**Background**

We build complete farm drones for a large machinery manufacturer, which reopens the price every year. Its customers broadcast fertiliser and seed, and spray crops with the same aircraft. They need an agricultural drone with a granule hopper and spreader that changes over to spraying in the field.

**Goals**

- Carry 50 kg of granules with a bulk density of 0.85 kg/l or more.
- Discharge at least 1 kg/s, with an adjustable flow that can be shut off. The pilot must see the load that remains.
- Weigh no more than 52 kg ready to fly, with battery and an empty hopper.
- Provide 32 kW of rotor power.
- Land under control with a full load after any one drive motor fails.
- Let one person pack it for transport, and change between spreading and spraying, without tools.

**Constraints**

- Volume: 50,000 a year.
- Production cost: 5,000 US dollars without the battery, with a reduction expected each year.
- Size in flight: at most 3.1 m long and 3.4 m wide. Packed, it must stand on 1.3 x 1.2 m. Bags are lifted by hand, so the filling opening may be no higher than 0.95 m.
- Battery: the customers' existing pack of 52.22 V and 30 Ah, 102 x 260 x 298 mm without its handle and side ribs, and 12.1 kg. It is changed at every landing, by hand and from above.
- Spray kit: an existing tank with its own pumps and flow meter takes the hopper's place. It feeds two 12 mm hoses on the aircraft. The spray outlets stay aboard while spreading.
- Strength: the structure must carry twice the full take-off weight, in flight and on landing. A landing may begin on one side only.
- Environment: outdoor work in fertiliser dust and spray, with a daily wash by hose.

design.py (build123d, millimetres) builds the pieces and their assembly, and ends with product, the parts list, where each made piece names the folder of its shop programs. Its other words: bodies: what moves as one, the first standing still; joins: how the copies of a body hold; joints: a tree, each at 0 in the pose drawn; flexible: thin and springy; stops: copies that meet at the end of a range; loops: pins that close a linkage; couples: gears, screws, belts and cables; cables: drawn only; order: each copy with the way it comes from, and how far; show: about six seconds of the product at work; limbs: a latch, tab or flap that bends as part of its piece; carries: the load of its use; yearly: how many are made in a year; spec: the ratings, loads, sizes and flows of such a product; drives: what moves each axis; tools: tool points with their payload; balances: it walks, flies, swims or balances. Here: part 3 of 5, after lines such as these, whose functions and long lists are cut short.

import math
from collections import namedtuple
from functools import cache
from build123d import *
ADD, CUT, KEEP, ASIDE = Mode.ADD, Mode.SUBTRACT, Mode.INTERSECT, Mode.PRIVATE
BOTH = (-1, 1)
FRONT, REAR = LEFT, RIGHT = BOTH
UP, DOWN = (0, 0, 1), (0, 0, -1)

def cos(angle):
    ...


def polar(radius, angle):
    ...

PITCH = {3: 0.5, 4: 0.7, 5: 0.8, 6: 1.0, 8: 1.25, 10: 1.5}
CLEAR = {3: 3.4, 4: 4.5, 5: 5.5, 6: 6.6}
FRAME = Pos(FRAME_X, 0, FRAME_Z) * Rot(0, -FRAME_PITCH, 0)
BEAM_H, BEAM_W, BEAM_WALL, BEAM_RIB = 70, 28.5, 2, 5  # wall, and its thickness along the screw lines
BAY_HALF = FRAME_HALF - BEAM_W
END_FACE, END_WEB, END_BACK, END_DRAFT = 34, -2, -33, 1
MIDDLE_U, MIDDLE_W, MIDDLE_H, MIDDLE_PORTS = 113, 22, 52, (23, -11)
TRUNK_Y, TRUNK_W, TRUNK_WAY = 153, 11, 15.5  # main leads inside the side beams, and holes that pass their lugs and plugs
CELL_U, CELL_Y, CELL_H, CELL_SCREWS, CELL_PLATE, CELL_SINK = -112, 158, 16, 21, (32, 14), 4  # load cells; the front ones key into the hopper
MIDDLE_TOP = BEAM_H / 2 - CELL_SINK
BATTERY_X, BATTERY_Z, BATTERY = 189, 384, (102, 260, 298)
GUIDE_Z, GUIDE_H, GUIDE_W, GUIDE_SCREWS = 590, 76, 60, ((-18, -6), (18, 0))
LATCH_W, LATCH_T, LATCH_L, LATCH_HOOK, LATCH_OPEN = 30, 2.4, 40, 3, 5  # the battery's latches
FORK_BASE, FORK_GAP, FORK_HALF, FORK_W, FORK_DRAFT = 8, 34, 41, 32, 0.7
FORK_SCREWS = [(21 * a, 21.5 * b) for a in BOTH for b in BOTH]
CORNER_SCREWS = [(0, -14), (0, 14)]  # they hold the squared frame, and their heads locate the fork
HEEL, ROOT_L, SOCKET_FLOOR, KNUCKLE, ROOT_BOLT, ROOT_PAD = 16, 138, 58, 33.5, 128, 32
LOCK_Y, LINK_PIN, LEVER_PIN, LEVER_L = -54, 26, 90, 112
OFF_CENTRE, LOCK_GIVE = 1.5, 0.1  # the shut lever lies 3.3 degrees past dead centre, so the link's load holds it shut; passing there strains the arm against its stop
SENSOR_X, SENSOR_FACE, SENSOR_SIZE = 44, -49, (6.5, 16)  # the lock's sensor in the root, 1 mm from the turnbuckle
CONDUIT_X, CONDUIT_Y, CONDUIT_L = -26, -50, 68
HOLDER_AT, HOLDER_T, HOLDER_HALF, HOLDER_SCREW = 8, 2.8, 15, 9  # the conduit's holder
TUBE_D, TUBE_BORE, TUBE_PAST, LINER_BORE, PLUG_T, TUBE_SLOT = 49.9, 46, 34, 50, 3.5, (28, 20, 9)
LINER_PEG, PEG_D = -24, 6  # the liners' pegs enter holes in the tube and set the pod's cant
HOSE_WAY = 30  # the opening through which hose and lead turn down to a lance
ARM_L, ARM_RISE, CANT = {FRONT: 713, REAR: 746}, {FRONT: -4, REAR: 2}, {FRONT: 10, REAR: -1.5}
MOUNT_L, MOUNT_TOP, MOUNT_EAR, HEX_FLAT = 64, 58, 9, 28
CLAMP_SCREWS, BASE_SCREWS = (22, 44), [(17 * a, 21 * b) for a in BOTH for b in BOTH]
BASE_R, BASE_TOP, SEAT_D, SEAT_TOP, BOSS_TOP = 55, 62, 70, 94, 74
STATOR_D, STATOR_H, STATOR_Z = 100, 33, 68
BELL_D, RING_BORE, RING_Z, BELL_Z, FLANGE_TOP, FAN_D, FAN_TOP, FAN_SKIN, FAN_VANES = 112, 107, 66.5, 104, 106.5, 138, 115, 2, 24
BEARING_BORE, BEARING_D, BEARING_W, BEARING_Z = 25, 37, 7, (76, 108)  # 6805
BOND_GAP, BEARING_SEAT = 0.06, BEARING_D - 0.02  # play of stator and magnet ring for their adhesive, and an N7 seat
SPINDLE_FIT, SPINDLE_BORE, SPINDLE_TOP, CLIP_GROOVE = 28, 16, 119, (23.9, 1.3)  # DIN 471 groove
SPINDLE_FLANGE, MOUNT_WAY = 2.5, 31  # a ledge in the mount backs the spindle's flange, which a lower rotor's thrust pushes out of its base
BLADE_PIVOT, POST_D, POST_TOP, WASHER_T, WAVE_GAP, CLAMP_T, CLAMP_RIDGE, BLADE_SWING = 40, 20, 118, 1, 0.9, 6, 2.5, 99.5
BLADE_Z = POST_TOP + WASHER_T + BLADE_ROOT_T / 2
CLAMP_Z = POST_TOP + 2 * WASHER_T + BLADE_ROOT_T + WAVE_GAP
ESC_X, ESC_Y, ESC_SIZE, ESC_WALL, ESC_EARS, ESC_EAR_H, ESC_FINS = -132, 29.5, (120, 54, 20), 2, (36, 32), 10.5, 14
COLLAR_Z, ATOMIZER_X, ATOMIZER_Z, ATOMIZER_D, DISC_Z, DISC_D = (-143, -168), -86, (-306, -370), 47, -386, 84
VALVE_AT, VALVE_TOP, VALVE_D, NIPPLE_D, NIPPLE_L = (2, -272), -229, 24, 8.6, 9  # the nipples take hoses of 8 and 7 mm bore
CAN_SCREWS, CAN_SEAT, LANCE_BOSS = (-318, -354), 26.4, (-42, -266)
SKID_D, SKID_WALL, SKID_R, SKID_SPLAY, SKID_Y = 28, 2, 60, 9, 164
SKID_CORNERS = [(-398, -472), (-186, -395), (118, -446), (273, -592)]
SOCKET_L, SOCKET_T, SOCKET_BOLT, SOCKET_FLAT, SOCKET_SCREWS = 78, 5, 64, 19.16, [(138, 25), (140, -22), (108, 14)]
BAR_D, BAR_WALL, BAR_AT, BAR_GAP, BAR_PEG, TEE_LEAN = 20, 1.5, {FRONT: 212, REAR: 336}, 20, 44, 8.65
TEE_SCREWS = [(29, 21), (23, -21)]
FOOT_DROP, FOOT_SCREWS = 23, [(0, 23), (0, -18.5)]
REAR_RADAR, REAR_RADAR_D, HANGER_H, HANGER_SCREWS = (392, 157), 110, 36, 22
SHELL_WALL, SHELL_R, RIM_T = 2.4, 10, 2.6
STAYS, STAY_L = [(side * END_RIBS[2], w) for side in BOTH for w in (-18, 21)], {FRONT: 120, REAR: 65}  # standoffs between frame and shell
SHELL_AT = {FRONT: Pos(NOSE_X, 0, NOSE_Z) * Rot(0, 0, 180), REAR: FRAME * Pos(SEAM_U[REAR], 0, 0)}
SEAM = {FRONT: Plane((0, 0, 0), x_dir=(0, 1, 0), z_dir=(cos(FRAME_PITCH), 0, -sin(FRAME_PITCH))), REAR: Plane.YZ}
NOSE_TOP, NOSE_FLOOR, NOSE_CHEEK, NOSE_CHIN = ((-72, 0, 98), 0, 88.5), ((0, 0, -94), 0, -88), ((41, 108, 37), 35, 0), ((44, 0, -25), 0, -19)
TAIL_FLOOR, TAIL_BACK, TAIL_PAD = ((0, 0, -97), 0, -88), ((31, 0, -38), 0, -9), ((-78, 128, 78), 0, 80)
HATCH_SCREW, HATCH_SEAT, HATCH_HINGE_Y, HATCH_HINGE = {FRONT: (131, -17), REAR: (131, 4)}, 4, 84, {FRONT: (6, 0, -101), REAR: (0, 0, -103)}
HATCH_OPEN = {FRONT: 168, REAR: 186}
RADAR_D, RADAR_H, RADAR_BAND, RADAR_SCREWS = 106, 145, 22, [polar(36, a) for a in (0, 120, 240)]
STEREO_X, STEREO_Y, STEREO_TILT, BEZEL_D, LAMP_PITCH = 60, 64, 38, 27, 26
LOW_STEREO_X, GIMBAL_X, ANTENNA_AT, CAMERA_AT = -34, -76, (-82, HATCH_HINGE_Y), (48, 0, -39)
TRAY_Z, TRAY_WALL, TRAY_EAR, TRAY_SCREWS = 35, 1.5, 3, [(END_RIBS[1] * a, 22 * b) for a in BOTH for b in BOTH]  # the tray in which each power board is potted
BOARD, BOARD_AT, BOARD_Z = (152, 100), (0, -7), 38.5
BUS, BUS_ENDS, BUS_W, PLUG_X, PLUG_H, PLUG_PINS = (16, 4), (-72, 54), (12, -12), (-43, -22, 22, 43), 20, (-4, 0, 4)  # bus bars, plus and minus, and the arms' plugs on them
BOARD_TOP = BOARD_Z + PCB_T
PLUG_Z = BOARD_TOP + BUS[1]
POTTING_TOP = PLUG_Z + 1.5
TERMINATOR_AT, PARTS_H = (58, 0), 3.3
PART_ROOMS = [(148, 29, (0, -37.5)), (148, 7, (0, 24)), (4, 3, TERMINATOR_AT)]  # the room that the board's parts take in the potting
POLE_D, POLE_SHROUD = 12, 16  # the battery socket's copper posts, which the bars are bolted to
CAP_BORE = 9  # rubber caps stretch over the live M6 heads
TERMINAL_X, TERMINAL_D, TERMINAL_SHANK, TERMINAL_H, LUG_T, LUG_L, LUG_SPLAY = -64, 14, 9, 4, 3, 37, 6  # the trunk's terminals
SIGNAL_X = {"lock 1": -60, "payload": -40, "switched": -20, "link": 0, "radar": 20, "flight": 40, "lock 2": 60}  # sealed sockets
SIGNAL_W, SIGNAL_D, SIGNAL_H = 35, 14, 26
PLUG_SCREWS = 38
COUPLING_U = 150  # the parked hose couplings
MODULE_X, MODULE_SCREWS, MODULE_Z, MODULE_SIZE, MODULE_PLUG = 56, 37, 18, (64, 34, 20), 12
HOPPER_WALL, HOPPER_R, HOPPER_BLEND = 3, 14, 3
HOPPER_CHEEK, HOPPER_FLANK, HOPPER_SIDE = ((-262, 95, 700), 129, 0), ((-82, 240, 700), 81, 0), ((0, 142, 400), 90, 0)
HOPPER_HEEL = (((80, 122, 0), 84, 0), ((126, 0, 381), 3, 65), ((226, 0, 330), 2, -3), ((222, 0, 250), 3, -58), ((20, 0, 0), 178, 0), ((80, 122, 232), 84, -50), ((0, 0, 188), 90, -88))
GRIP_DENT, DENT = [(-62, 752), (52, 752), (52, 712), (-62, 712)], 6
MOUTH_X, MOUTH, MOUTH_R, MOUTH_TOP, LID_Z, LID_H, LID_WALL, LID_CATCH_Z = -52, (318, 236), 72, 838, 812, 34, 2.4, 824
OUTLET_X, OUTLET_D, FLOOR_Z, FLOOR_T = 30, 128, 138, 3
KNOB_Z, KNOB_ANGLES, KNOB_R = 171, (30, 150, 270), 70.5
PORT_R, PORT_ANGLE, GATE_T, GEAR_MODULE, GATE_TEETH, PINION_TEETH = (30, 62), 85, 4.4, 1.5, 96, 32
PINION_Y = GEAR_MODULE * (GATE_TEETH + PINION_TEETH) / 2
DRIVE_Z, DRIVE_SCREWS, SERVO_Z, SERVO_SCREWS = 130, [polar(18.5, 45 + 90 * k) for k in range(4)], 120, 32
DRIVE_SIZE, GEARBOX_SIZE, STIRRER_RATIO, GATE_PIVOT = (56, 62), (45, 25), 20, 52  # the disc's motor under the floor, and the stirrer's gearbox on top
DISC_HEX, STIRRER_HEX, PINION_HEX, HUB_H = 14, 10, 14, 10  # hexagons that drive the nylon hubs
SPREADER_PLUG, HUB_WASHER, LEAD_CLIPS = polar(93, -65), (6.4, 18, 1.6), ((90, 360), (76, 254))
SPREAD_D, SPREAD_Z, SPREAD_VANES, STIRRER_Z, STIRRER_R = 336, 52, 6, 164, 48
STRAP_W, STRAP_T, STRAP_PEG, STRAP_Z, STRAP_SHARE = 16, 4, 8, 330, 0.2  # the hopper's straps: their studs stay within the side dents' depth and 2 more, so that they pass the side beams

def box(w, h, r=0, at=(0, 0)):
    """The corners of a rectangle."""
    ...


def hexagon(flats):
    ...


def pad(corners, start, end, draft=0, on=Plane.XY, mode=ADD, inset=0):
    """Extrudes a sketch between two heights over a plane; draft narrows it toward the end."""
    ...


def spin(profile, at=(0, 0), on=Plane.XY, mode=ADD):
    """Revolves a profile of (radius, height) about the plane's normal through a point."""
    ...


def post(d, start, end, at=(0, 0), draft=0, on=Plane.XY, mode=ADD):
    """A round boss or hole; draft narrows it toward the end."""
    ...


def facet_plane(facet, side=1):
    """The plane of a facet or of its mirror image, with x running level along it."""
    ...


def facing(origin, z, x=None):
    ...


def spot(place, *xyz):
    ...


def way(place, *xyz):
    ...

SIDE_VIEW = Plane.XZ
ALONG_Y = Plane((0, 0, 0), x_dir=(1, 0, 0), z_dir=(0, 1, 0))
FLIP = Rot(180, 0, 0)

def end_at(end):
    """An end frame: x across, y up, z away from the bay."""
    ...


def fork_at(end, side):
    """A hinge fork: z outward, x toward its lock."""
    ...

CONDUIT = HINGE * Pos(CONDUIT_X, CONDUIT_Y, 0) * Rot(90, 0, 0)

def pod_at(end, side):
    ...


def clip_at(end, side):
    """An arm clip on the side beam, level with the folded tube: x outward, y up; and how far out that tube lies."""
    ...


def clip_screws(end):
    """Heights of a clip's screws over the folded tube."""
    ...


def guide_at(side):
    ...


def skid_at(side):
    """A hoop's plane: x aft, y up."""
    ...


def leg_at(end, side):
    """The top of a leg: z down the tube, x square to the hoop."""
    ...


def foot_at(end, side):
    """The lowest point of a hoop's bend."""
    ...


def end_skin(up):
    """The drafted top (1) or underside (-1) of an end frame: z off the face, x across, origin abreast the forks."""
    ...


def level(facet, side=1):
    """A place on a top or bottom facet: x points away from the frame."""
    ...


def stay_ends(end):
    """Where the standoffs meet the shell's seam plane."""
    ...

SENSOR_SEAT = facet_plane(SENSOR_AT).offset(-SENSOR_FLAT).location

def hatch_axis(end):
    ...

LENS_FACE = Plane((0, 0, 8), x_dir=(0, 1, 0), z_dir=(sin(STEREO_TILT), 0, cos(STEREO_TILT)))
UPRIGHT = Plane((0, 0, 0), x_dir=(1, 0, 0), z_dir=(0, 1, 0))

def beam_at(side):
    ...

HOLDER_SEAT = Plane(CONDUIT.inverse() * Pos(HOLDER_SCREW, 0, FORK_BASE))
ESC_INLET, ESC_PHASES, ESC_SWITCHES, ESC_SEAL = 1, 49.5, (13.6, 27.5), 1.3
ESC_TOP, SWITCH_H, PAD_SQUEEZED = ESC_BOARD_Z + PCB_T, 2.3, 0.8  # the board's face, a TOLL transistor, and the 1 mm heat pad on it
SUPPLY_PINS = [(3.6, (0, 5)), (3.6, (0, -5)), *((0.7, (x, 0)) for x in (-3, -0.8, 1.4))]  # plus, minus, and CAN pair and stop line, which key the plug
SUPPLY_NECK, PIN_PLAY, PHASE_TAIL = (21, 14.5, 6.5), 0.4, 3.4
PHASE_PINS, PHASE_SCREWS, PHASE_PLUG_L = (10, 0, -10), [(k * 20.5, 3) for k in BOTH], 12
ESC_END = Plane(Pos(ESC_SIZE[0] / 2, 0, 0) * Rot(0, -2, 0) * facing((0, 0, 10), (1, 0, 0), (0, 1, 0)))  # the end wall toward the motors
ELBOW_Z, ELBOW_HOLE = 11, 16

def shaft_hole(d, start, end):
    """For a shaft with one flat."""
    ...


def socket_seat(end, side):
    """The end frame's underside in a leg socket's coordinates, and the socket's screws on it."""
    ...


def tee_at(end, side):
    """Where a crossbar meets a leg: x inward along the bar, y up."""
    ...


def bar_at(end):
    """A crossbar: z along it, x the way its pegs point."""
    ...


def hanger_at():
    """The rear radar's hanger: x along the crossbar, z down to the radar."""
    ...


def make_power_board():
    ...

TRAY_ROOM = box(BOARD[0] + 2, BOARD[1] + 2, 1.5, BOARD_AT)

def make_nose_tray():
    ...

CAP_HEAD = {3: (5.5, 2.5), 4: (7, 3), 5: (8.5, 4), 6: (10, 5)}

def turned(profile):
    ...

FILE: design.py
def shoulder_screw(d, length, thread, reach, head, height):
    """ISO 7379; the shoulder's end lies on z = 0."""
    with BuildPart() as screw:
        spin([(0, -reach), (thread / 2 - 0.6, -reach), (thread / 2, 0.6 - reach), (thread / 2, 0), (d / 2 - 0.02, 0), (d / 2 - 0.02, length), (head / 2, length), (head / 2, length + height, 0.8), (0, length + height)])
        pad(hexagon(d / 2), length + height / 2, length + height, mode=CUT)
    return screw.part


def spring_pin(d, length):
    """ISO 8752, as it sits in its hole."""
    r = d / 2 + 0.02
    with BuildPart() as pin:
        spin([(0.3 * d, 0), (0.4 * d, 0), (r, 0.2 * d), (r, length - 0.2 * d), (0.4 * d, length), (0.3 * d, length)])
        pad(box(0.12 * d, d, at=(0, -d / 2)), 0, length, mode=CUT)
    return pin.part


def button_screw(d, length):
    """ISO 7380, with a threadlocking patch."""
    with BuildPart() as screw:
        spin([(0, -length), (d / 2 - 0.6, -length), (d / 2, 0.6 - length), (d / 2, 0), (0.875 * d, 0), (0.875 * d, 0.08 * d), (0.7 * d, 0.4 * d, 0.9 * d), (0.38 * d, 0.55 * d), (0, 0.55 * d)])
        pad(hexagon(0.625 * d), 0.2 * d, d, mode=CUT)
    return screw.part


def make_wing_nut():
    with BuildPart() as nut:
        post(8, 0, 5, draft=8)
        for k in BOTH:
            pad([(k * 3, 0.5), (k * 10, 5, 2), (k * 8, 10, 2), (k * 3, 5)], -0.8, 0.8, on=SIDE_VIEW)
        post(4, 0, 10, mode=CUT)
    return nut.part


def make_wave_washer():
    """Drawn at its working height, where it holds the blade with 0.9 N m."""
    sheet = 0.4
    wave = (WAVE_GAP - sheet) / 2
    rims = [Edge.make_spline([(*polar(r, a), wave + wave * cos(3 * a)) for a in range(0, 360, 10)], periodic=True) for r in (7.25, 14)]
    with BuildPart() as washer:
        extrude(Face.make_surface_from_curves(*rims), sheet, dir=UP)
    return washer.part


def make_supply_plug():
    """On the arm's lead. It passes the tube's slot and snaps into the cradle, and its pins reach through the board."""
    top, under = -ESC_SEAL, -ESC_SEAL - ESC_WALL
    with BuildPart() as plug:
        pad(box(*TUBE_SLOT), -8, under, inset=2)
        pad(box(*SUPPLY_NECK), under, top + 0.1, inset=0.05)
        pad(box(*SUPPLY_NECK), top + 0.1, top + 1.6, 25, inset=-0.35)
        for d, at in SUPPLY_PINS:
            post(d, top, ESC_TOP + 7, at)
    return plug.part


def make_supply_socket():
    with BuildPart() as socket:
        pad(box(8.4, 18, 1), 0, 9)
        for d, at in SUPPLY_PINS:
            post(d, 0, 8, at, mode=CUT)
    return socket.part


def make_phase_socket():
    with BuildPart() as socket:
        pad(box(12, 29, 1, (ESC_PHASES, 0)), ESC_TOP, ESC_TOP + 11)
        for y in PHASE_PINS:
            post(4, 0, -14, (y, 0), on=ESC_END, mode=CUT)
    return socket.part


def make_phase_plug():
    """On the motor's leads. Its flange seals on the case's end wall, and its screws lie off the pins' line, so it fits one way only."""
    with BuildPart() as plug:
        pad(box(48, 16, 3, (0, 0.5)), 0, 3)
        pad(box(33, 15, 6), 3, PHASE_PLUG_L, 6)
        for y in PHASE_PINS:
            spin([(0, 0), (3.4, 0), (3.4, -3.5), (2, -3.5), (2, -13, 1), (0, -13)], (y, 0))
        for at in PHASE_SCREWS:
            post(CLEAR[3], 0, 3, at, mode=CUT)
    return plug.part


def make_case_seal():
    """Drawn at its free height of 2; the case's rim squeezes it by 35%."""
    with BuildPart() as seal:
        pad(box(*ESC_SIZE[:2], 4), 0, 2)
        pad(box(*ESC_SIZE[:2], 4), 0, 2, inset=3, mode=CUT)
    return seal.part


def make_heat_pad():
    with BuildPart() as sheet:
        pad(box(25, 36), 0, -1)
    return sheet.part


def make_circlip():
    inner = CLIP_GROOVE[0] / 2
    with BuildPart() as ring:
        post(2 * inner + 4.8, 0, 1.2, (0, 0.6))
        pad(box(12, 6, 1, (0, -inner - 0.4)), 0, 1.2)
        post(2 * inner, 0, 1.2, mode=CUT)
        pad(box(4.2, 20, at=(0, -inner)), 0, 1.2, mode=CUT)
    return ring.part


def make_stator():
    """100 x 33 mm, 36 slots."""
    r, bore = STATOR_D / 2, (SEAT_D + BOND_GAP) / 2
    with BuildPart() as stator:
        spin([(bore, STATOR_Z), (r, STATOR_Z), (r, STATOR_Z + STATOR_H), (bore, STATOR_Z + STATOR_H)])
        coil = pad(box(9.5, 5.6, at=(r - 6, 0)), STATOR_Z - 3, STATOR_Z + STATOR_H + 2.5, mode=ASIDE)
        with PolarLocations(0, 36):
            add(coil)
    return stator.part


def make_magnet_ring():
    gap, bore = STATOR_D / 2 + 0.5, (RING_BORE + BOND_GAP) / 2
    return turned([(bore, RING_Z), (BELL_D / 2, RING_Z), (BELL_D / 2, BELL_Z), (bore, BELL_Z), (bore, STATOR_Z + STATOR_H), (gap, STATOR_Z + STATOR_H), (gap, STATOR_Z), (bore, STATOR_Z)])


def arm_tube(end, *sides):
    """It has a bolt hole for each side that it serves, which sets the pod's cant."""
    length, tip, r = ARM_L[end], ARM_L[end] + TUBE_PAST, TUBE_D / 2
    with BuildPart() as tube:
        spin([(TUBE_BORE / 2, SOCKET_FLOOR), (r - 0.6, SOCKET_FLOOR), (r, SOCKET_FLOOR + 1), (r, tip), (TUBE_BORE / 2 + 0.4, tip), (TUBE_BORE / 2, tip - 0.4)], on=Plane.YZ)
        for side in sides:
            post(CLEAR[5], -30, 30, (ROOT_BOLT, 0), on=ALONG_Y.rotated((-CANT[end] * end * side, 0, 0)), mode=CUT)
        pad(box(*TUBE_SLOT, (length + ESC_X + ESC_INLET, 0)), -30, 30, on=ALONG_Y, mode=CUT)
        post(PEG_D, -30, 30, (length + LINER_PEG, 0), mode=CUT)
        if end == REAR:
            post(HOSE_WAY, 0, -30, (length, 0), mode=CUT)
    return tube.part


LINK_L = math.hypot(LEVER_PIN - LINK_PIN, OFF_CENTRE)


def knee_turn(fold):
    """How far the turnbuckle turns on the lever: from the shut lock, through dead centre, to an arm that is folded so far."""
    spans = [(Vector(LINK_PIN, LOCK_Y - OFF_CENTRE).rotate(Axis.Z, angle) - Vector(0, LOCK_Y)).length for angle in (0, fold)]
    return -round(sum(math.degrees(math.acos((LEVER_PIN ** 2 + LINK_L ** 2 - span ** 2) / (2 * LEVER_PIN * LINK_L))) for span in spans), 4)


def make_turnbuckle():
    """Jaw at the origin, eye along +x."""
    with BuildPart() as link:
        pad([(-6, -6, 5.5), (22, -5, 2), (22, 5, 2), (-6, 6, 5.5)], -7, 7)
        pad(box(36, 20), -3.15, 3.15, mode=CUT)
        post(6, 22, LINK_L - 4, on=Plane.YZ)
        pad(hexagon(10), 30, 48, on=Plane.YZ)
        post(12, -9.8, 9.8, (LINK_L, 0))
        post(6, -8, 8, mode=CUT)
        post(6.1, -10, 10, (LINK_L, 0), mode=CUT)
    return link.part


def make_conduit():
    ribs = [(r, 4 * k + z) for k in range(CONDUIT_L // 4) for r, z in ((10.6, 0), (12, 1), (12, 3))]
    with BuildPart() as conduit:
        spin([(10, 0), *ribs, (10.6, CONDUIT_L), (10, CONDUIT_L)])
        pad(box(6, 0.4, at=(-11, 0)), 0, CONDUIT_L, mode=CUT)  # slit, so that it goes round leads that have their plugs on
    return conduit.part


ARM_SENSOR = facing((SENSOR_X, SENSOR_FACE, 0), (0, 1, 0), (1, 0, 0))


def make_arm_sensor():
    """It sees the turnbuckle only while the arm is open and the lever past dead centre, where the gap has grown from 1 to 2.7."""
    d, length = SENSOR_SIZE
    return turned([(0, 0), (d / 2 - 0.4, 0), (d / 2, 0.4), (d / 2, length), (0, length)])


def make_hose_elbow():
    """A U of pipe with two nipples, on which union nuts clamp the hoses; the nuts' barbed skirts snap through the tube plug."""
    r = ELBOW_HOLE / 2
    with BuildPart() as elbow:
        for k in BOTH:
            at = (0, k * ELBOW_Z)
            spin([(0, -3), (r - 0.4, -3), (r + 0.35, -0.1), (r - 0.05, -0.1), (r - 0.05, PLUG_T), (r, 15), (6.5, 15), (6.5, 17), (0, 17)], at)
            pad([(x, y + at[1]) for x, y in hexagon(18)], PLUG_T, 13)
            spin([(NIPPLE_D / 2, NIPPLE_L), (6.1, NIPPLE_L), (6.1, -3), (0, -3), (0, 0), (NIPPLE_D / 2, 0)], at, mode=CUT)
            post(6.5, 0, 17, at, mode=CUT)
        for d, mode in ((13, ADD), (6.5, CUT)):
            revolve(Plane.XY.offset(17) * Pos(0, ELBOW_Z) * Face(Wire.make_circle(d / 2)), Axis((0, 0, 17), (1, 0, 0)), 180, mode=mode)
    return elbow.part


def make_hose_clip():
    """Drawn with the end of hose that it squeezes on the nipple"""
    with BuildPart() as clip:
        spin([(NIPPLE_D / 2, 0), (6, 0), (6, 2), (7, 2), (7, 6), (6, 6), (6, NIPPLE_L - 1), (NIPPLE_D / 2, NIPPLE_L - 1)])
        for k in BOTH:
            pad([(6, k * 2), (12, k * 5), (11.6, k * 5.8), (5.6, k * 2.8)], 2, 6)
    return clip.part


def make_lead_clip():
    """The lead lies along y."""
    with BuildPart() as clip:
        pad(box(12, 22, 2), 0, 1.5)
        pad([(-5, 0), (5, 0), (5, 8, 2), (-5, 8, 2)], -10, 10, on=SIDE_VIEW)
        post(7, -11, 11, (0, 5.5), on=SIDE_VIEW, mode=CUT)
    return clip.part


def strap_foot():
    """Where a hopper strap hooks on the right hoop."""
    near, far = (spot(skid_at(RIGHT), *corner) for corner in SKID_CORNERS[1:3])
    return near + (far - near) * STRAP_SHARE


def make_hopper_strap():
    """Drawn stretched, on the right side: its hook opens toward the hopper, and its eye sits on the stud."""
    y, z = strap_foot().Y, strap_foot().Z
    bore, half, eye = SKID_D + 0.6, STRAP_W / 2, HOPPER_SIDE[0][1] - DENT + 2
    with BuildPart() as strap:
        post(bore + 2 * STRAP_T, -half, half, (y, z), on=Plane.YZ)
        post(bore, -half - 1, half + 1, (y, z), on=Plane.YZ, mode=CUT)
        pad(box(30, 60, at=(y - 19, z)), -half - 1, half + 1, on=Plane.YZ, mode=CUT)
        pad([(eye, STRAP_Z + 12), (eye, STRAP_Z - 13), (y - 3.5, z + 15), (y + 3, z + 15), (eye + 3.5, STRAP_Z - 12), (eye + 3.5, STRAP_Z + 12)], -half, half, on=Plane.YZ)
        post(STRAP_PEG + 0.2, -eye - 5, 1 - eye, (0, STRAP_Z), on=SIDE_VIEW, mode=CUT)
    return strap.part


def make_strap_stud():
    r = STRAP_PEG / 2
    return turned([(0, 0), (8, 0), (8, 1.8), (r, 1.8), (r, 5.6), (r + 0.6, 6.2), (r - 0.2, 7.5), (0, 7.5)])


def make_valve():
    """In the lance shell's coordinates; its coil lies inside the lance."""
    x, y = VALVE_AT
    with BuildPart() as valve:
        spin([(0, -52), (13.5, -52), (13.5, -25), (VALVE_D / 2, -25), (VALVE_D / 2, -12), (15, -12), (15, -6), (10, -4), (10, x + 9, 2), (0, x + 9)], (y, 0), Plane.YZ)
        spin([(0, VALVE_TOP + NIPPLE_L), (NIPPLE_D / 2, VALVE_TOP + NIPPLE_L), (NIPPLE_D / 2, VALVE_TOP), (7, VALVE_TOP), (7, -245), (9.5, -245), (9.5, -256), (7, -256),
              (7, y - 17), (NIPPLE_D / 2, y - 17), (NIPPLE_D / 2, y - 26), (0, y - 26)], (x, 0), UPRIGHT)
        post(6.5, VALVE_TOP + NIPPLE_L, y - 26, (x, 0), on=UPRIGHT, mode=CUT)
    return valve.part


def make_atomizer_motor():
    """With the liquid's way from its side nipple down to the disc."""
    top, bottom = ATOMIZER_Z
    with BuildPart() as motor:
        post(ATOMIZER_D, top, bottom)
        spin([(0, 0), (5, 0), (5, 27), (NIPPLE_D / 2, 27), (NIPPLE_D / 2, 36), (0, 36)], (0, bottom + 10), Plane.YZ)
        post(12, top, top + 8)  # the socket of the lance's lead, with its plug in
        post(8, bottom, DISC_Z + 9, (12, 0))
        post(6, 9, 36, (0, bottom + 10), on=Plane.YZ, mode=CUT)
        post(5.6, bottom + 10, DISC_Z, (12, 0), mode=CUT)
        post(8.1, bottom, top - 8, mode=CUT)
        for k in BOTH:
            for z in CAN_SCREWS:
                post(3, k * ATOMIZER_D / 2, k * (ATOMIZER_D / 2 - 7), (0, z), on=SIDE_VIEW, mode=CUT)
    return motor.part

def make_atomizer_shaft():
    flat = shaft_hole(6, DISC_Z - 2.8, DISC_Z + 4)
    with BuildPart() as shaft:
        post(8, DISC_Z + 4, ATOMIZER_Z[0] - 8.1)
        add(flat)
        post(4, DISC_Z - 11, DISC_Z)
    return shaft.part


def make_spreader_motor():
    """Throwing the open gate's 1.3 kg/s at 1,300 rpm takes 4.6 N m."""
    d, length = DRIVE_SIZE
    with BuildPart() as motor:
        spin([(5.05, DRIVE_Z), (d / 2, DRIVE_Z), (d / 2, DRIVE_Z - length, 3), (5.05, DRIVE_Z - length)])
        for at in DRIVE_SCREWS:
            post(4, DRIVE_Z, DRIVE_Z - 9, at, mode=CUT)
    return motor.part


GEARBOX_Z = DRIVE_Z + FLOOR_T
GEARBOX_TOP = GEARBOX_Z + GEARBOX_SIZE[1]


def make_spreader_shaft():
    flat = shaft_hole(8, GEARBOX_Z, GEARBOX_Z + 10)
    with BuildPart() as shaft:
        spin([(0, SPREAD_Z - 11), (3, SPREAD_Z - 11), (3, SPREAD_Z + HUB_H), (10, SPREAD_Z + HUB_H), (10, DRIVE_Z - DRIVE_SIZE[1] - 0.2), (5, DRIVE_Z - DRIVE_SIZE[1] - 0.2), (5, GEARBOX_Z), (0, GEARBOX_Z)])
        pad(hexagon(DISC_HEX), SPREAD_Z + 0.2, SPREAD_Z + HUB_H)
        add(flat)
    return shaft.part


def make_stirrer_gearbox():
    with BuildPart() as gearbox:
        spin([(7.05, GEARBOX_Z), (GEARBOX_SIZE[0] / 2, GEARBOX_Z), (GEARBOX_SIZE[0] / 2, GEARBOX_TOP), (7.05, GEARBOX_TOP)])
        for at in DRIVE_SCREWS:
            post(CLEAR[4], GEARBOX_Z, GEARBOX_TOP, at, mode=CUT)
    return gearbox.part


def make_gearbox_input():
    flat = shaft_hole(8.03, GEARBOX_Z, GEARBOX_Z + 11)
    with BuildPart() as sun:
        post(14, GEARBOX_Z + 0.2, GEARBOX_Z + 12)
        add(flat, mode=CUT)
    return sun.part


def make_gearbox_output():
    with BuildPart() as shaft:
        spin([(0, GEARBOX_Z + 12.1), (7, GEARBOX_Z + 12.1), (7, GEARBOX_TOP + 0.2), (8.5, GEARBOX_TOP + 0.2), (8.5, STIRRER_Z), (3, STIRRER_Z), (3, STIRRER_Z + HUB_H + 11), (0, STIRRER_Z + HUB_H + 11)])
        pad(hexagon(STIRRER_HEX), STIRRER_Z, STIRRER_Z + HUB_H - 0.2)
    return shaft.part


def make_spreader_plug():
    """A panel socket with its plug in."""
    return turned([(0, -12), (6, -12), (6, 0), (9, 0), (9, 3), (7.5, 3), (7.5, 6), (9, 6), (9, 16), (7, 17), (5.5, 26), (0, 26)])


def make_servo():
    with BuildPart() as servo:
        pad(box(52, 24, 2), SERVO_Z - 28, SERVO_Z + 6)
        pad(box(2 * SERVO_SCREWS + 8, 14, 2), SERVO_Z - 3, SERVO_Z)
        post(10.1, SERVO_Z - 6, SERVO_Z + 6, mode=CUT)
        for k in BOTH:
            post(3.2, SERVO_Z - 3, SERVO_Z, (k * SERVO_SCREWS, 0), mode=CUT)
    return servo.part


def make_servo_output():
    with BuildPart() as output:
        post(10, SERVO_Z - 5.9, DRIVE_Z)
        post(19, DRIVE_Z - 1.5, DRIVE_Z + 0.3)
        pad(hexagon(PINION_HEX), DRIVE_Z, DRIVE_Z + 0.3 + GATE_T)
    return output.part


def make_knob():
    with BuildPart() as knob:
        spin([(0, -12), (2.5, -12), (2.5, 0), (5, 0), (5, 7.5), (10, 7.5), (10, 11.5, 0.8), (0, 11.5)])
    return knob.part


def make_hopper_sensor():
    with BuildPart() as sensor:
        pad(box(46, 50, 8), 0, 4)
        pad(box(44, 48, 6), 4, 26, 5)
        post(12, 0, -12)
        post(9, 20, 36, (14, 14), on=SIDE_VIEW)  # its socket, with the plug in
    return sensor.part


def coupling_at(side):
    """Under the side beam: z points forward, x up."""
    return FRAME * facing((COUPLING_U, side * CELL_Y, -BEAM_H / 2 - 12), (-1, 0, 0), UP)


def make_hose_coupling():
    """A self-sealing quick coupling, which the spray tank's pumps plug into."""
    with BuildPart() as coupling:
        spin([(4, 0), (7, 0), (7, 6), (10, 6), (10, 18), (8, 18), (8, 30), (11, 30), (11, 44, 1), (4, 44)])
        pad(box(6, 12, at=(9, 0)), 18, 30)
        post(4, 12, 18, (0, 24), on=Plane.YZ)
    return coupling.part


def make_load_cell(plate=CELL_PLATE, thick=CELL_SINK):
    with BuildPart() as cell:
        pad(box(2 * CELL_SCREWS + 10, 20, 3), 0, 4)
        pad(box(30, 20, 3), 4, CELL_H - 6)
        post(12, 4, CELL_H)
        pad(box(*plate, 3), CELL_H - thick, CELL_H)
        for k in BOTH:
            post(CLEAR[4], 0, 4, (k * CELL_SCREWS, 0), mode=CUT)
            post(8, CELL_H - thick, CELL_H, (k * CELL_SCREWS, 0), mode=CUT)  # the screws pass through a long plate
    return cell.part


POLE_L = BOARD_TOP - END_WEB


def socket_at():
    return end_at(REAR) * Pos(0, 0, END_WEB)


def make_battery():
    length, width, height = BATTERY
    shoulder = GUIDE_Z + GUIDE_H / 2 - BATTERY_Z
    with BuildPart() as battery:
        pad(box(length - 8, width - 4, 8), 0, height - 10)
        pad(box(length, width, 8), 0, 24)
        pad(box(length, width, 8), shoulder - 76, height)
        chamfer(battery.edges().group_by(Axis.Z)[-1], 4)
        pad(box(GUIDE_W - 9, width + 12, 2), shoulder - 76, shoulder)
        pad(box(GUIDE_W + 6, width + 26, 3), shoulder, shoulder + LATCH_L)
        pad(box(length - 34, width - 70, 8), height - 34, height, mode=CUT)  # grip well and handle
        pad(box(26, 14, 5, (0, height + 1)), -width / 2 + 20, width / 2 - 20, on=SIDE_VIEW)
        for k in range(-4, 5):  # cooling ribs
            pad(box(length, 5, at=(0, 26 * k)), 24, shoulder - 76)
        pad(box(24, 40.6, at=(length / 2, 0)), 0, shoulder, mode=CUT)  # the way for the socket's blades
    return battery.part


def make_battery_socket():
    """On the rear frame's web, through which its two shrouded copper posts reach the bus bars; z points aft."""
    upright = Plane(socket_at().inverse() * Pos(BATTERY_X + BATTERY[0] / 2, 0, GUIDE_Z + GUIDE_H / 2))
    with BuildPart() as socket:
        pad(box(2 * PLUG_SCREWS + 12, 40, 4), 0, -4)
        pad(box(56, 28, 3), -4, -22)
        for w in BUS_W:
            post(POLE_SHROUD, 0, TRAY_Z - END_WEB, (0, w))
            spin([(0, 0), (POLE_D / 2, 0), (POLE_D / 2, POLE_L - 0.5), (POLE_D / 2 - 0.5, POLE_L), (0, POLE_L)], (0, w))
            post(6, POLE_L, POLE_L - 15, (0, w), mode=CUT)
        pad(box(30, 40, 2, (3.5, 0)), -38, 0, on=upright)
        for k in BOTH:
            post(CLEAR[4], 0, -4, (k * PLUG_SCREWS, 0), mode=CUT)
    return socket.part


def module_socket(azimuth, along, height=16):
    """A socket on one of a module's four walls; z points out of it."""
    return Rot(0, 0, azimuth) * facing((MODULE_SIZE[azimuth % 180 // 90] / 2, along, height), (1, 0, 0), (0, 1, 0))


FACE_SOCKETS = [module_socket(90, along) for along in (-21, -7, 7, 21)]
MODULE_SOCKETS = {"Avionics module": [*FACE_SOCKETS, module_socket(0, 9)], "Radio module": [*FACE_SOCKETS, module_socket(180, -9)],
                  "Payload module": [*FACE_SOCKETS, module_socket(0, -9, 9), module_socket(180, -9, 9), module_socket(180, 9, 9), module_socket(0, 9)]}


def make_module(piece):
    """A sealed, finned electronics case, with the keyed plugs in its sockets."""
    with BuildPart() as module:
        pad(box(2 * MODULE_SCREWS + 9, 14, 3), 0, 3)
        pad(box(*MODULE_SIZE[:2], 4), 0, MODULE_SIZE[2])
        fin = pad(box(2, 30), MODULE_SIZE[2], MODULE_SIZE[2] + 6, mode=ASIDE)
        with GridLocations(6, 0, 10, 1):
            add(fin)
        for place in MODULE_SOCKETS[piece]:
            spin([(0, -1), (3.9, -1), (3.9, 7), (3.6, 8), (3.6, MODULE_PLUG), (0, MODULE_PLUG)], on=Plane(place))
        for k in BOTH:
            post(CLEAR[3], 0, 3, (k * MODULE_SCREWS, 0), mode=CUT)
    return module.part


def make_power_plug():
    """A keyed socket across both bus bars, with its plug in. Its foot takes the three signal pins down between the bars to the board."""
    with BuildPart() as plug:
        pad([(-9, -19, 2), (9, -19, 2), (9, 19, 8), (-9, 19, 8)], 0, 12)
        pad([(-8, -18, 2), (8, -18, 2), (8, 18, 7), (-8, 18, 7)], 12, PLUG_H, 6)
        pad(box(13, 5), 0, -BUS[1])
    return plug.part


def make_signal_plug():
    """A round socket that stands out of the potting, with its plug locked in."""
    r = SIGNAL_D / 2
    return turned([(0, 0), (r, 0), (r, 8), (r - 1, 8), (r - 1, 10), (r, 10), (r, 18), (r - 2, 19), (r - 3, SIGNAL_H), (0, SIGNAL_H)])


def make_trunk_terminal():
    shank = TERMINAL_SHANK / 2 - 0.05
    return turned([(3, 0.3 - BUS[1]), (shank, 0.3 - BUS[1]), (shank, 0), (TERMINAL_D / 2, 0), (TERMINAL_D / 2, TERMINAL_H), (3, TERMINAL_H)])


def make_trunk_lug():
    """Its barrel points along -x."""
    with BuildPart() as lug:
        pad([(-18, -5), (-10, -7.5), (7.5, -7.5, 7), (7.5, 7.5, 7), (-10, 7.5), (-18, 5)], 0, LUG_T)
        spin([(0, -12), (4, -12), (6, -16), (6, -LUG_L), (0, -LUG_L)], (0, 5.5), Plane.YZ)
        post(CLEAR[6], 0, LUG_T, mode=CUT)
    return lug.part


def make_terminal_cap():
    """It grips the head of an M6 screw, and fits tightly into a hole in the potting."""
    return turned([(CAP_BORE / 2, 0), (8, 0), (8, 8, 1.5), (0, 8), (0, 6), (CAP_BORE / 2, 6)])


def make_terminal_boot():
    """It grips the head of the lug's screw, and its skirt reaches down to the potting."""
    foot = POTTING_TOP - PLUG_Z - TERMINAL_H
    with BuildPart() as boot:
        spin([(8, foot), (9.5, foot), (9.5, LUG_T + 8, 3), (0, LUG_T + 8), (0, LUG_T + 6), (CAP_BORE / 2, LUG_T + 6), (CAP_BORE / 2, LUG_T), (8, LUG_T)])
        pad(box(12, 15.2, at=(-6, 0)), foot, LUG_T, mode=CUT)
    return boot.part


def bus_at(end, w):
    """The top of a bus bar, whose terminal lies toward the left beam."""
    return Pos(0, w, PLUG_Z) * Rot(0, 0, 90 - 90 * end)


def signal_sockets(end):
    """Only the tail's board has the payload's outlet fitted."""
    return {name: Pos(x, SIGNAL_W, BOARD_TOP) for name, x in SIGNAL_X.items() if end == REAR or name != "payload"}


def make_potting(end):
    """It covers board, bars and every solder joint."""
    buried = [make_nose_tray(), Pos(0, 0, BOARD_Z) * make_power_board(), *(Pos(x, 0, PLUG_Z) * make_power_plug() for x in PLUG_X)]
    with BuildPart() as potting:
        pad(TRAY_ROOM, TRAY_Z + TRAY_WALL, POTTING_TOP, -1)
        for part in buried:
            add(part, mode=CUT)
        for length, width, at in PART_ROOMS:
            pad(box(length, width, at=at), BOARD_TOP, BOARD_TOP + PARTS_H, mode=CUT)
        for w in BUS_W:
            bar = Plane(bus_at(end, w))
            pad(box(BUS_ENDS[1] - BUS_ENDS[0], BUS[0], at=(sum(BUS_ENDS) / 2, 0)), 0, -BUS[1], on=bar, mode=CUT)
            post(TERMINAL_D, 0, TERMINAL_H, (TERMINAL_X, 0), on=bar, mode=CUT)
            post(POLE_SHROUD + 0.5, TRAY_Z, BOARD_TOP, (0, w), mode=CUT)
            if end == REAR:
                post(15.8, 0, TERMINAL_H, on=bar, mode=CUT)
        for place in signal_sockets(end).values():
            post(SIGNAL_D, 0, SIGNAL_H, on=Plane(place), mode=CUT)
    return potting.part


def stay(end):
    with BuildPart() as spacer:
        pad(hexagon(8), 0, STAY_L[end])
        post(5, 0, -8)
        post(5, STAY_L[end], STAY_L[end] - 11, mode=CUT)
    return spacer.part


def make_front_radar():
    r = RADAR_D / 2
    with BuildPart() as radar:
        spin([(0, RADAR_BAND), (r + 0.5, RADAR_BAND), (r - 1, RADAR_H - 1, 6), (0, RADAR_H)])
        for at in RADAR_SCREWS:
            post(4, RADAR_BAND, RADAR_BAND + 8, at, mode=CUT)
    return radar.part


def make_rear_radar():
    """In its hanger's coordinates."""
    r = REAR_RADAR_D / 2
    centre = (Vector(REAR_RADAR[0], 0, REAR_RADAR[1]) - hanger_at().position).length
    with BuildPart() as radar:
        spin([(0, -84), (30, -84, 3), (32, -62), (r + 1, -60, 2), (r + 1, -46), (r - 1, -46), (r - 2, 76, 8), (0, 77)], (0, centre), Plane.YZ)
        pad(box(96, 26, 5, (-12, 0)), HANGER_H, centre - r + 8)
        for k in range(-3, 4):
            pad(box(2.4, 40 - 3 * abs(k), at=(7 * k, centre)), -90, -83, on=Plane.YZ)
        for k in BOTH:
            post(5, HANGER_H, HANGER_H + 11, (k * HANGER_SCREWS, 0), mode=CUT)
    return radar.part


def make_rtk_antenna():
    return turned([(0, -12), (6, -12), (6, 0), (24, 0), (23, 10, 2), (18, 12), (16, 40, 3), (0, 40)])


def make_rod_antenna():
    return turned([(0, -12), (6, -12), (6, 0), (9, 0), (8, 8), (5, 12), (4.5, 72, 3), (0, 72)])


def make_upper_stereo():
    """Under the nose's top skin, with two lenses that look forward and up through it."""
    with BuildPart() as bar:
        pad(box(22, 2 * STEREO_Y + 64, 6), -SHELL_WALL, -SHELL_WALL - 14)
        for k in BOTH:
            face = Plane(Pos(0, k * STEREO_Y) * LENS_FACE.location)
            add(post(19.4, -3, 16, (0, k * STEREO_Y), mode=ASIDE).split(face, keep=Keep.BOTTOM))
            spin([(0, -0.2), (6.5, -2), (7, 0), (0, 1)], on=face, mode=CUT)
            post(3, -SHELL_WALL, -SHELL_WALL - 8, (0, k * (STEREO_Y + 26)), mode=CUT)
    return bar.part


def make_lower_stereo():
    with BuildPart() as bar:
        pad(box(22, 136, 8), 0, 13)
        for k in BOTH:
            spin([(0, 12), (9, 12), (9, 17, 1), (6.5, 17), (6, 15), (0, 17)], (0, k * 56))
            post(3, 0, 8, (0, k * 30), mode=CUT)
    return bar.part


def make_gimbal():
    """The camera's arm and tilt motor; z points down from the nose's floor."""
    x, z = CAMERA_AT[0], -CAMERA_AT[2]
    with BuildPart() as arm:
        pad([(-16, 0), (22, 0), (x - 20, z - 19), (x + 22, z - 19, 17), (x + 22, z + 19, 18), (x - 14, z + 19, 12)], -27, 27, on=SIDE_VIEW)
        pad(box(60, 34.4, at=(x + 6, 0)), 5, 90, mode=CUT)
        post(8.1, -25, 25, (x, z), on=SIDE_VIEW, mode=CUT)
        for k in BOTH:
            post(3, 0, 8, (0, k * 14), mode=CUT)
    return arm.part


def make_camera():
    with BuildPart() as camera:
        pad(box(30, 28, 6), -17, 17, on=SIDE_VIEW)
        post(8, -24.8, 24.8, on=SIDE_VIEW)
        spin([(0, 14), (11, 14), (11, 19, 1), (8, 19), (7, 17), (0, 18.5)], on=Plane.YZ)
    return camera.part


def make_lamp():
    with BuildPart() as lamp:
        pad(box(56, 30, 14), 0, 3, 15)
        for k in BOTH:
            post(17.6, 0, -14, (k * LAMP_PITCH / 2, 0))
            spin([(0, 2.6), (7.5, 1), (9.5, 3), (9.5, 4), (0, 4)], (k * LAMP_PITCH / 2, 0), mode=CUT)
        post(3, 0, -8)
    return lamp.part


# ======== Assembly, in the order of the line

ARMS = {(FRONT, LEFT): "front left", (FRONT, RIGHT): "front right", (REAR, LEFT): "rear left", (REAR, RIGHT): "rear right"}
ENDS = {FRONT: "Front", REAR: "Rear"}
SHELLS = {FRONT: "Nose", REAR: "Tail"}
DECKS = {1: "upper", -1: "lower"}
BLADE_HEADING = {"front left": (55, 125), "front right": (10, 170), "rear left": (118, 45), "rear right": (20, 170)}
STOWED, DODGE = {FRONT: 6, REAR: 14}, 16  # folded blades point this far outward of their arm; the rear lower ones further, until they have passed the front pods

places, bodies, order = {}, {"frame": []}, []
joins, joints, stops, loops, couples, limbs, drives, cables = ([] for _ in range(8))
benches, named, stow, spins = [order], {}, {}, {}


def xyz(vector):
    return [round(v, 5) for v in Vector(vector)]


def copy(piece, place, body):
    places.setdefault(piece, []).append(place)
    bodies.setdefault(body, []).append(f"{piece}-{len(places[piece])}")
    return bodies[body][-1]


def step(names, place, come, travel):
    benches[-1].append({"put": names, "from": xyz(way(place, *come)), "travel": travel} if benches[-1] else {"put": names})


def put(piece, place, body="frame", come=UP, travel=40, **held):
    """Adds one copy, which comes from a direction of its own; held names its joins."""
    name = copy(piece, place, body)
    step([name], place, come, travel)
    joins.extend([name, other, how] for how, other in held.items())
    return name


def put_all(piece, place, spots, z=0, body="frame", travel=30):
    """Adds parallel fasteners in one step."""
    step([copy(piece, place * Pos(x, y, z), body) for x, y in spots], place, UP, travel)


def rather(**how):
    """Gives the last step another way in than a straight one."""
    benches[-1][-1] = {"put": benches[-1][-1]["put"], **how}


def aside():
    benches.append([])


def bring(name, place, come=UP, travel=60):
    steps = benches.pop()
    benches[-1].append({"group": name, "steps": steps})
    step(["@" + name], place, come, travel)


def hinge(name, on, place, axis=UP, **more):
    joints.append({"name": name, "type": "hinge", "on": on, "moves": name, "at": xyz(place.position), "axis": xyz(way(place, *axis)), **more})
    return name


def unit(fixed, moving, place, on, joint, come=UP, travel=60, moved=Location(), **rating):
    """A bought drive: its case and its output."""
    pair = [copy(fixed, place, on), copy(moving, place * moved, joint)]
    step(pair, place, come, travel)
    drives.append({"joint": joint, "by": pair, **rating})
    return pair


def build_frame():
    for end in BOTH:
        frame = put(f"{ENDS[end]} frame", end_at(end))
        for side in BOTH:
            for up in BOTH:
                put("Trunk sleeve", end_at(end) * Pos(side * TRUNK_Y, up * TRUNK_W, END_BACK), come=DOWN, travel=15, press=frame)
    for side, beam in ((LEFT, "Left beam"), (RIGHT, "Right beam")):
        put(beam, beam_at(side), come=(0, side, 0))
        put("Hose coupling", coupling_at(side), come=(-1, 0, 0))
        for end in BOTH:
            fork = fork_at(end, side)
            put_all("Screw M5x12", fork, CORNER_SCREWS, travel=14)
            named["fork", end, side] = put("Hinge fork", fork)
            put_all("Screw M6x22", fork, FORK_SCREWS, FORK_BASE, travel=25)
            holder = put("Conduit holder", fork * CONDUIT, come=tuple(HOLDER_SEAT.z_dir))
            put("Screw M4x8", fork * Pos(HOLDER_SCREW, 0, FORK_BASE + HOLDER_T))
            put("Conduit", fork * CONDUIT, come=(1, 0, 0), travel=60, snap=holder)


def build_gear():
    for side in BOTH:
        aside()
        skid = named["skid", side] = put("Skid", skid_at(side))
        for end in BOTH:
            leg, foot = leg_at(end, side), foot_at(end, side) * Rot(0, 90 + 90 * side, 0)
            put(f"{ARMS[end, side].capitalize()} socket", leg, come=DOWN, travel=SOCKET_L)
            put("Screw M5x45", leg * Pos(0, SOCKET_FLAT, SOCKET_BOLT) * Rot(-90, 0, 0), travel=55)
            put("Lock nut M5", leg * Pos(0, -SOCKET_FLAT, SOCKET_BOLT) * Rot(90, 0, 0))
            put("Foot back", foot, come=DOWN, clamp=skid)
            put("Foot", foot, clamp=skid)
            put_all("Tapping screw 2.9x13", foot, FOOT_SCREWS, 5)
        bring(f"skid {side + 2}", FRAME, DOWN)
        for end in BOTH:
            seat, screws = socket_seat(end, side)
            put_all("Screw M5x12", leg_at(end, side) * seat, screws, SOCKET_T, travel=14)
    for end in BOTH:
        put("Tee back", tee_at(end, LEFT), come=DOWN, clamp=named["skid", LEFT])
        put(f"{ENDS[end]} crossbar", bar_at(end), come=(1, 0, 0))
        put("Tee back", tee_at(end, RIGHT), come=DOWN, clamp=named["skid", RIGHT])
        for side in BOTH:
            put("Tee clamp", tee_at(end, side), clamp=named["skid", side])
            put_all("Tapping screw 3.5x16", tee_at(end, side), TEE_SCREWS, 8)
    put("Radar hanger", hanger_at())
    put("Rear radar", hanger_at())
    seat = math.sqrt((BAR_D / 2 - BAR_WALL) ** 2 - (CAP_HEAD[5][0] / 2) ** 2)  # the heads bear inside the tube, so that they don't crush it
    put_all("Screw M5x35", hanger_at() * FLIP, [(k * HANGER_SCREWS, 0) for k in BOTH], -seat, travel=60)


def lug_at(end, w):
    return end_at(end) * bus_at(end, w) * Pos(TERMINAL_X, 0, TERMINAL_H) * Rot(0, 0, end * math.copysign(LUG_SPLAY, w))


def build_distributor(end):
    """A power board with its bars and sockets, potted in its tray."""
    frame, title = end_at(end), SHELLS[end]
    aside()
    tray = put(f"{title} tray", frame)
    aside()
    board = put("Power board", frame * Pos(0, 0, BOARD_Z))
    bars = [put("Bus bar", frame * bus_at(end, w) * Pos(0, 0, -BUS[1] / 2), solder=board) for w in BUS_W]
    for w, bar in zip(BUS_W, bars):
        put("Trunk terminal", frame * bus_at(end, w) * Pos(TERMINAL_X, 0, 0), solder=bar)
    for x in PLUG_X:
        plug = put("Power plug", frame * Pos(x, 0, PLUG_Z), solder=board)
        joins.extend([plug, bar, "solder"] for bar in bars)
    for name, place in signal_sockets(end).items():
        put("Payload plug" if name == "payload" else "Signal plug", frame * place, solder=board)
    bring(f"{title} board", frame)
    joins.append([put(f"{title} potting", frame, glue=tray), board, "glue"])
    rather(in_place="poured")
    bring(f"{title} distributor", frame)
    put_all("Screw M4x10", frame, TRAY_SCREWS, TRAY_Z + TRAY_EAR)
    for w in BUS_W:
        if end == REAR:
            screw = put("Screw M6x16", frame * bus_at(end, w))
            put("Terminal cap", frame * bus_at(end, w), press=screw)
        put("Trunk lug", lug_at(end, w))
        screw = put("Screw M6x10", lug_at(end, w) * Pos(0, 0, LUG_T))
        put("Terminal boot", lug_at(end, w), press=screw)


def build_electronics():
    put("Battery socket", socket_at(), come=DOWN)
    put_all("Screw M4x10", socket_at() * FLIP, [(k * PLUG_SCREWS, 0) for k in BOTH], 4)
    for end in BOTH:
        build_distributor(end)
        put_all(f"{SHELLS[end]} spacer", end_at(end), STAYS, END_FACE)
    for piece, end, x in (("Avionics module", FRONT, -MODULE_X), ("Radio module", FRONT, MODULE_X), ("Payload module", REAR, 0)):
        place = named[piece] = end_at(end) * end_skin(1) * Pos(x, MODULE_Z, 0)
        put(piece, place)
        put_all("Screw M3x8", place, [(k * MODULE_SCREWS, 0) for k in BOTH], 3)


def load_cell(place, piece="Load cell"):
    cell = put(piece, place)
    put_all("Screw M4x10", place, [(k * CELL_SCREWS, 0) for k in BOTH], 4)
    return cell


def lead_clips():
    """On the left side of the hopper's heel; y points up."""
    side = facet_plane(HOPPER_HEEL[0], LEFT)
    return [side.shift_origin(side.intersect(Axis((x, 0, z), (0, 1, 0)))).location for x, z in LEAD_CLIPS]


def build_hopper():
    cells = [load_cell(FRAME * Pos(CELL_U, side * CELL_Y, BEAM_H / 2)) for side in BOTH]
    middle = FRAME * Pos(MIDDLE_U, 0, 0) * Rot(90, 0, 0)
    aside()
    put("Middle beam", middle)
    cells.append(load_cell(FRAME * Pos(MIDDLE_U, 0, MIDDLE_TOP) * Rot(0, 0, 90), "Rear load cell"))
    bring("middle beam", FRAME, (1, 0, 0))
    for side in BOTH:
        put_all("Screw M5x12", FRAME * facing((MIDDLE_U, side * (BAY_HALF + BEAM_WALL), 0), (0, side, 0), UP), [(w, 0) for w in MIDDLE_PORTS], travel=45)
        named["guide", side] = put("Battery guide", guide_at(side))
        put_all("Screw M4x10", guide_at(side), [(side * x, y) for x, y in GUIDE_SCREWS], 3.5)
        for end in BOTH:
            clip = clip_at(end, side)[0]
            named["clip", end, side] = put(f"{ENDS[end]} clip", clip, come=(1, 0, 0))
            put_all("Screw M4x10", clip * Rot(0, 90, 0), [(0, y) for y in clip_screws(end)], 4.5, travel=12)
    hopper = put("Hopper", Location())
    rather(turn={"at": (500, 0, 570), "axis": (0, 1, 0), "angle": 22}, path=[(-300, 0, 500)])  # without battery and spreader it is lifted and tipped back, and its heel passes the middle beam
    joins.extend([hopper, cell, "rests"] for cell in cells)
    put("Hopper sensor", SENSOR_SEAT)
    put("Panel nut M12", SENSOR_SEAT * FLIP * Pos(0, 0, HOPPER_WALL), travel=12)
    for place in lead_clips():
        put("Lead clip", place, weld=hopper)
    put("Hopper lid", Pos(MOUTH_X, 0, LID_Z), snap=hopper)
    x = strap_foot().X
    for side in BOTH:  # the straps are hooked on and off by hand
        stud = put("Strap stud", facing((x, side * (HOPPER_SIDE[0][1] - DENT), STRAP_Z), (0, side, 0), UP), weld=hopper)
        joins.append([put("Hopper strap", Pos(x, 0, 0) * Rot(0, 0, 90 - 90 * side), come=(0, 1, 0), snap=stud), named["skid", side], "snap"])


def build_spreader():
    axis = Pos(OUTLET_X, 0, 0)
    servo, knobs = axis * Pos(0, PINION_Y, 0), [axis * Rot(0, 0, angle) * Pos(KNOB_R + 0.1, 0, KNOB_Z) * Rot(0, 90, 0) for angle in KNOB_ANGLES]
    disc, gate, pinion = hinge("spreader disc", "frame", axis * Pos(0, 0, DRIVE_Z)), hinge("hopper gate", "frame", axis * Pos(0, 0, DRIVE_Z), range=[0, PORT_ANGLE + 3]), hinge("gate pinion", "frame", servo * Pos(0, 0, DRIVE_Z))
    aside()
    body = put("Spreader body", axis)
    for place in knobs:
        put("Insert M5", place, travel=10, press=body)  # knurled, and set with heat
    wheel = put("Gate", axis * Pos(0, 0, DRIVE_Z + 0.3), gate, DOWN, 60)
    put("Spreader plug", axis * Pos(*SPREADER_PLUG, FLOOR_Z))
    put("Panel nut M12", axis * Pos(*SPREADER_PLUG, FLOOR_Z - FLOOR_T) * FLIP, travel=60)
    unit("Spreader motor", "Spreader shaft", axis, "frame", disc, DOWN, 90, rated=5.5, peak=11, speed=7800)
    stirrer = hinge("stirrer", "frame", axis * Pos(0, 0, GEARBOX_TOP))
    gearbox = [copy("Stirrer gearbox", axis, "frame"), copy("Gearbox output", axis, stirrer), copy("Gearbox input", axis, disc)]
    step(gearbox, axis, UP, 60)
    couples.append({"follows": stirrer, "drive": disc, "ratio": 1 / STIRRER_RATIO, "between": gearbox[1:], "unit": True})
    put_all("Screw M4x35", axis, DRIVE_SCREWS, GEARBOX_TOP, travel=60)
    aside()
    unit("Gate servo", "Servo output", servo, "frame", pinion, rated=2, peak=3.5, speed=300)
    small = put("Gate pinion", servo * Pos(0, 0, DRIVE_Z + 0.3), pinion)  # on a hexagon, and shut in under the floor
    bring("gate drive", servo, DOWN)
    couples.append({"follows": pinion, "drive": gate, "ratio": -GATE_TEETH / PINION_TEETH, "between": [small, wheel]})
    put_all("Tapping screw 2.9x13", servo * FLIP, [(k * SERVO_SCREWS, 0) for k in BOTH], 3 - SERVO_Z)
    put("Stirrer", axis * Pos(0, 0, STIRRER_Z), stirrer)
    put("Spreader disc", axis * Pos(0, 0, SPREAD_Z), disc, DOWN)
    for end, turning in ((axis * Pos(0, 0, STIRRER_Z + HUB_H), stirrer), (axis * Pos(0, 0, SPREAD_Z) * FLIP, disc)):
        put("Hub washer", end, turning)
        put("Lock nut M6", end * Pos(0, 0, HUB_WASHER[2]), turning)
    bring("spreader", axis, DOWN)
    for place in knobs:
        put("Knob", place, travel=13)


def build_shell(end):
    shell, title = SHELL_AT[end], SHELLS[end]
    seam, pivot = shell * SEAM[end].location, shell * hatch_axis(end).location
    screws = [f"{title.lower()} screw {k}" for k in (1, 2)]
    lid = hinge(f"{title.lower()} hatch", "frame", pivot, range=[0, HATCH_OPEN[end]], after={name: 3600 for name in screws}, holds_by="hand")
    aside()
    skin = put(f"{title} shell", shell)
    for side in BOTH:
        put("Insert M4", seam * Pos(side * HATCH_SCREW[end][0], HATCH_SCREW[end][1], 0), press=skin)  # knurled, and set with heat
    if end == FRONT:
        top, floor = shell * level(NOSE_TOP), shell * level(NOSE_FLOOR)
        put("Radar plinth", top)
        put("Front radar", top)
        put_all("Screw M4x30", top * FLIP, RADAR_SCREWS, SHELL_WALL, travel=35)
        put("Upper stereo pair", top * Pos(STEREO_X, 0, 0), come=DOWN, travel=24)
        put_all("Screw M3x8", top, [(STEREO_X, k * (STEREO_Y + 26)) for k in BOTH])
        for side in BOTH:
            put("Lens bezel", top * Pos(STEREO_X, side * STEREO_Y, 0), glue=skin)
        put("Lower stereo pair", floor * Pos(LOW_STEREO_X, 0, 0))
        eye = Pos(CAMERA_AT[0], 0, -CAMERA_AT[2])
        tilt = hinge("camera tilt", "frame", floor * Pos(GIMBAL_X, 0, 0) * eye, (0, -1, 0), range=[-45, 135])
        unit("Camera gimbal", "Camera", floor * Pos(GIMBAL_X, 0, 0), "frame", tilt, moved=eye, rated=0.05, peak=0.1, speed=90)
        put_all("Screw M3x8", floor * FLIP, [(x, k * y) for x, y in ((LOW_STEREO_X, 30), (GIMBAL_X, 14)) for k in BOTH], SHELL_WALL)
    for side in BOTH:
        foot = shell * (level(TAIL_PAD, side) if end == REAR else level(NOSE_FLOOR) * Pos(ANTENNA_AT[0], side * ANTENNA_AT[1], 0))
        named["antenna", end, side] = foot
        put("RTK antenna" if end == REAR else "Rod antenna", foot)
        put("Panel nut M12", foot * FLIP * Pos(0, 0, SHELL_WALL), travel=12)
    bring(title, shell, (1, 0, 0), 260)
    put_all("Screw M5x10", seam, stay_ends(end), travel=12)
    aside()
    hatch = put(f"{title} hatch", shell, lid)
    for side in BOTH if end == FRONT else ():
        cheek = shell * facet_plane(NOSE_CHEEK, side).location
        put("Lamp", cheek, lid)
        put("Nut M3", cheek * FLIP * Pos(0, 0, SHELL_WALL), lid, travel=14)
    bring(lid, shell, (1, 0, 0))
    for side in BOTH:
        put("Hatch pin", pivot * Pos(0, 0, side * HATCH_HINGE_Y - 15), come=(0, 0, side), travel=32, press=skin)
    stops.extend({"joint": lid, "at": at, "between": [hatch, other]} for at, other in ((0, skin), (HATCH_OPEN[end], "Camera gimbal-1" if end == FRONT else skin)))
    for name, side in zip(screws, BOTH):
        place = seam * Pos(side * HATCH_SCREW[end][0], HATCH_SCREW[end][1], HATCH_SEAT)
        put("Screw M4x10", place, hinge(name, "frame", place, type="screw", pitch=PITCH[4], range=[0, 3600], comes_out=True))


def build_rotor(end, side, deck):
    arm, pod = ARMS[end, side] + " arm", pod_at(end, side)
    heading = way(pod.inverse(), *polar(1, BLADE_HEADING[ARMS[end, side]][deck < 0]), 0)
    turn = round(math.degrees(math.atan2(heading.Y, heading.X)))
    over = Rot(90 - 90 * deck, 0, 0)
    base, bell = pod * over, pod * Rot(0, 0, turn) * over
    rotor = hinge(f"{ARMS[end, side]} {DECKS[deck]} rotor", arm, pod * Pos(0, 0, deck * BEARING_Z[1]))
    spins[rotor] = end * side * deck
    stow[arm][rotor] = (90 + (STOWED[end] + DODGE * (end == REAR and deck < 0)) * end * side - turn) % 360
    aside()
    foot = put("Motor base", base, arm)
    shaft = put("Lance spindle" if end == REAR and deck < 0 else "Spindle", base, arm, DOWN, 150, press=foot)
    if end == REAR and deck < 0:
        put("Spindle sleeve", base * Pos(0, 0, MOUNT_TOP - SPINDLE_FLANGE), arm, DOWN, press=shaft)
    stator = put("Stator", base, arm, glue=foot)
    bring(rotor + " stator", base)
    put_all("Screw M5x12", base, BASE_SCREWS, BASE_TOP, arm, 50)
    rings = [[copy("Bearing inner ring", base * Pos(0, 0, z), arm), copy("Bearing outer ring", base * Pos(0, 0, z), rotor)] for z in BEARING_Z]
    aside()
    hub = put("Motor bell", bell, rotor)
    for pair, come in zip(rings, (DOWN, UP)):  # pressed in by their outer rings; they slide on the spindle, and guide the bell before its magnets reach the stator
        step(pair, base, come, 30)
        joins.extend([[pair[0], shaft, "glue"], [pair[1], hub, "press"]])
    magnets = put("Magnet ring", bell, rotor, DOWN, glue=hub)
    put("Fan cover", bell, rotor)
    put_all("Screw M3x8", bell, [(0, k * BLADE_PIVOT) for k in BOTH], FAN_TOP, rotor)
    bring(rotor + " bell", bell, UP, 140)
    put("Circlip", base * Pos(0, 0, BEARING_Z[1] + BEARING_W), arm, travel=90)
    drives.append({"joint": rotor, "by": [stator, magnets], "rated": 15, "peak": 19, "speed": 15000})
    bolts = [(k * BLADE_PIVOT, 0) for k in BOTH]
    put_all("Blade sleeve", bell, bolts, 0, rotor)
    for k in BOTH:
        washer = put("Friction washer", bell * Pos(k * BLADE_PIVOT, 0, POST_TOP), rotor)
        root = pod * Rot(0, 0, turn + 90 - 90 * k) * Pos(BLADE_PIVOT, 0, deck * BLADE_Z)
        name = f"{ARMS[end, side]} {DECKS[deck]} blade {(k + 3) // 2}"
        aside()
        core = put("Blade core" if spins[rotor] > 0 else "Counter core", root, name)
        blade = put("Blade" if spins[rotor] > 0 else "Counter blade", root, name, overmould=core)
        bring(name, root, (0, 0, deck), 40)
        hinge(name, rotor, root, range=[-BLADE_SWING, BLADE_SWING], holds_by=[washer, blade])
        stow[arm][name] = 90 * k
    put_all("Friction washer", bell, bolts, CLAMP_Z - WAVE_GAP - WASHER_T, rotor)
    put_all("Wave washer", bell, bolts, CLAMP_Z - WAVE_GAP, rotor)
    put("Blade clamp", bell, rotor, travel=90)
    put_all("Blade bolt", bell, bolts, CLAMP_Z + CLAMP_T, rotor, 40)
    return shaft


def controller_at(end, side, hand):
    return pod_at(end, side) * facing((ESC_X, hand * ESC_Y, 0), (0, hand, 0), (1, 0, 0))
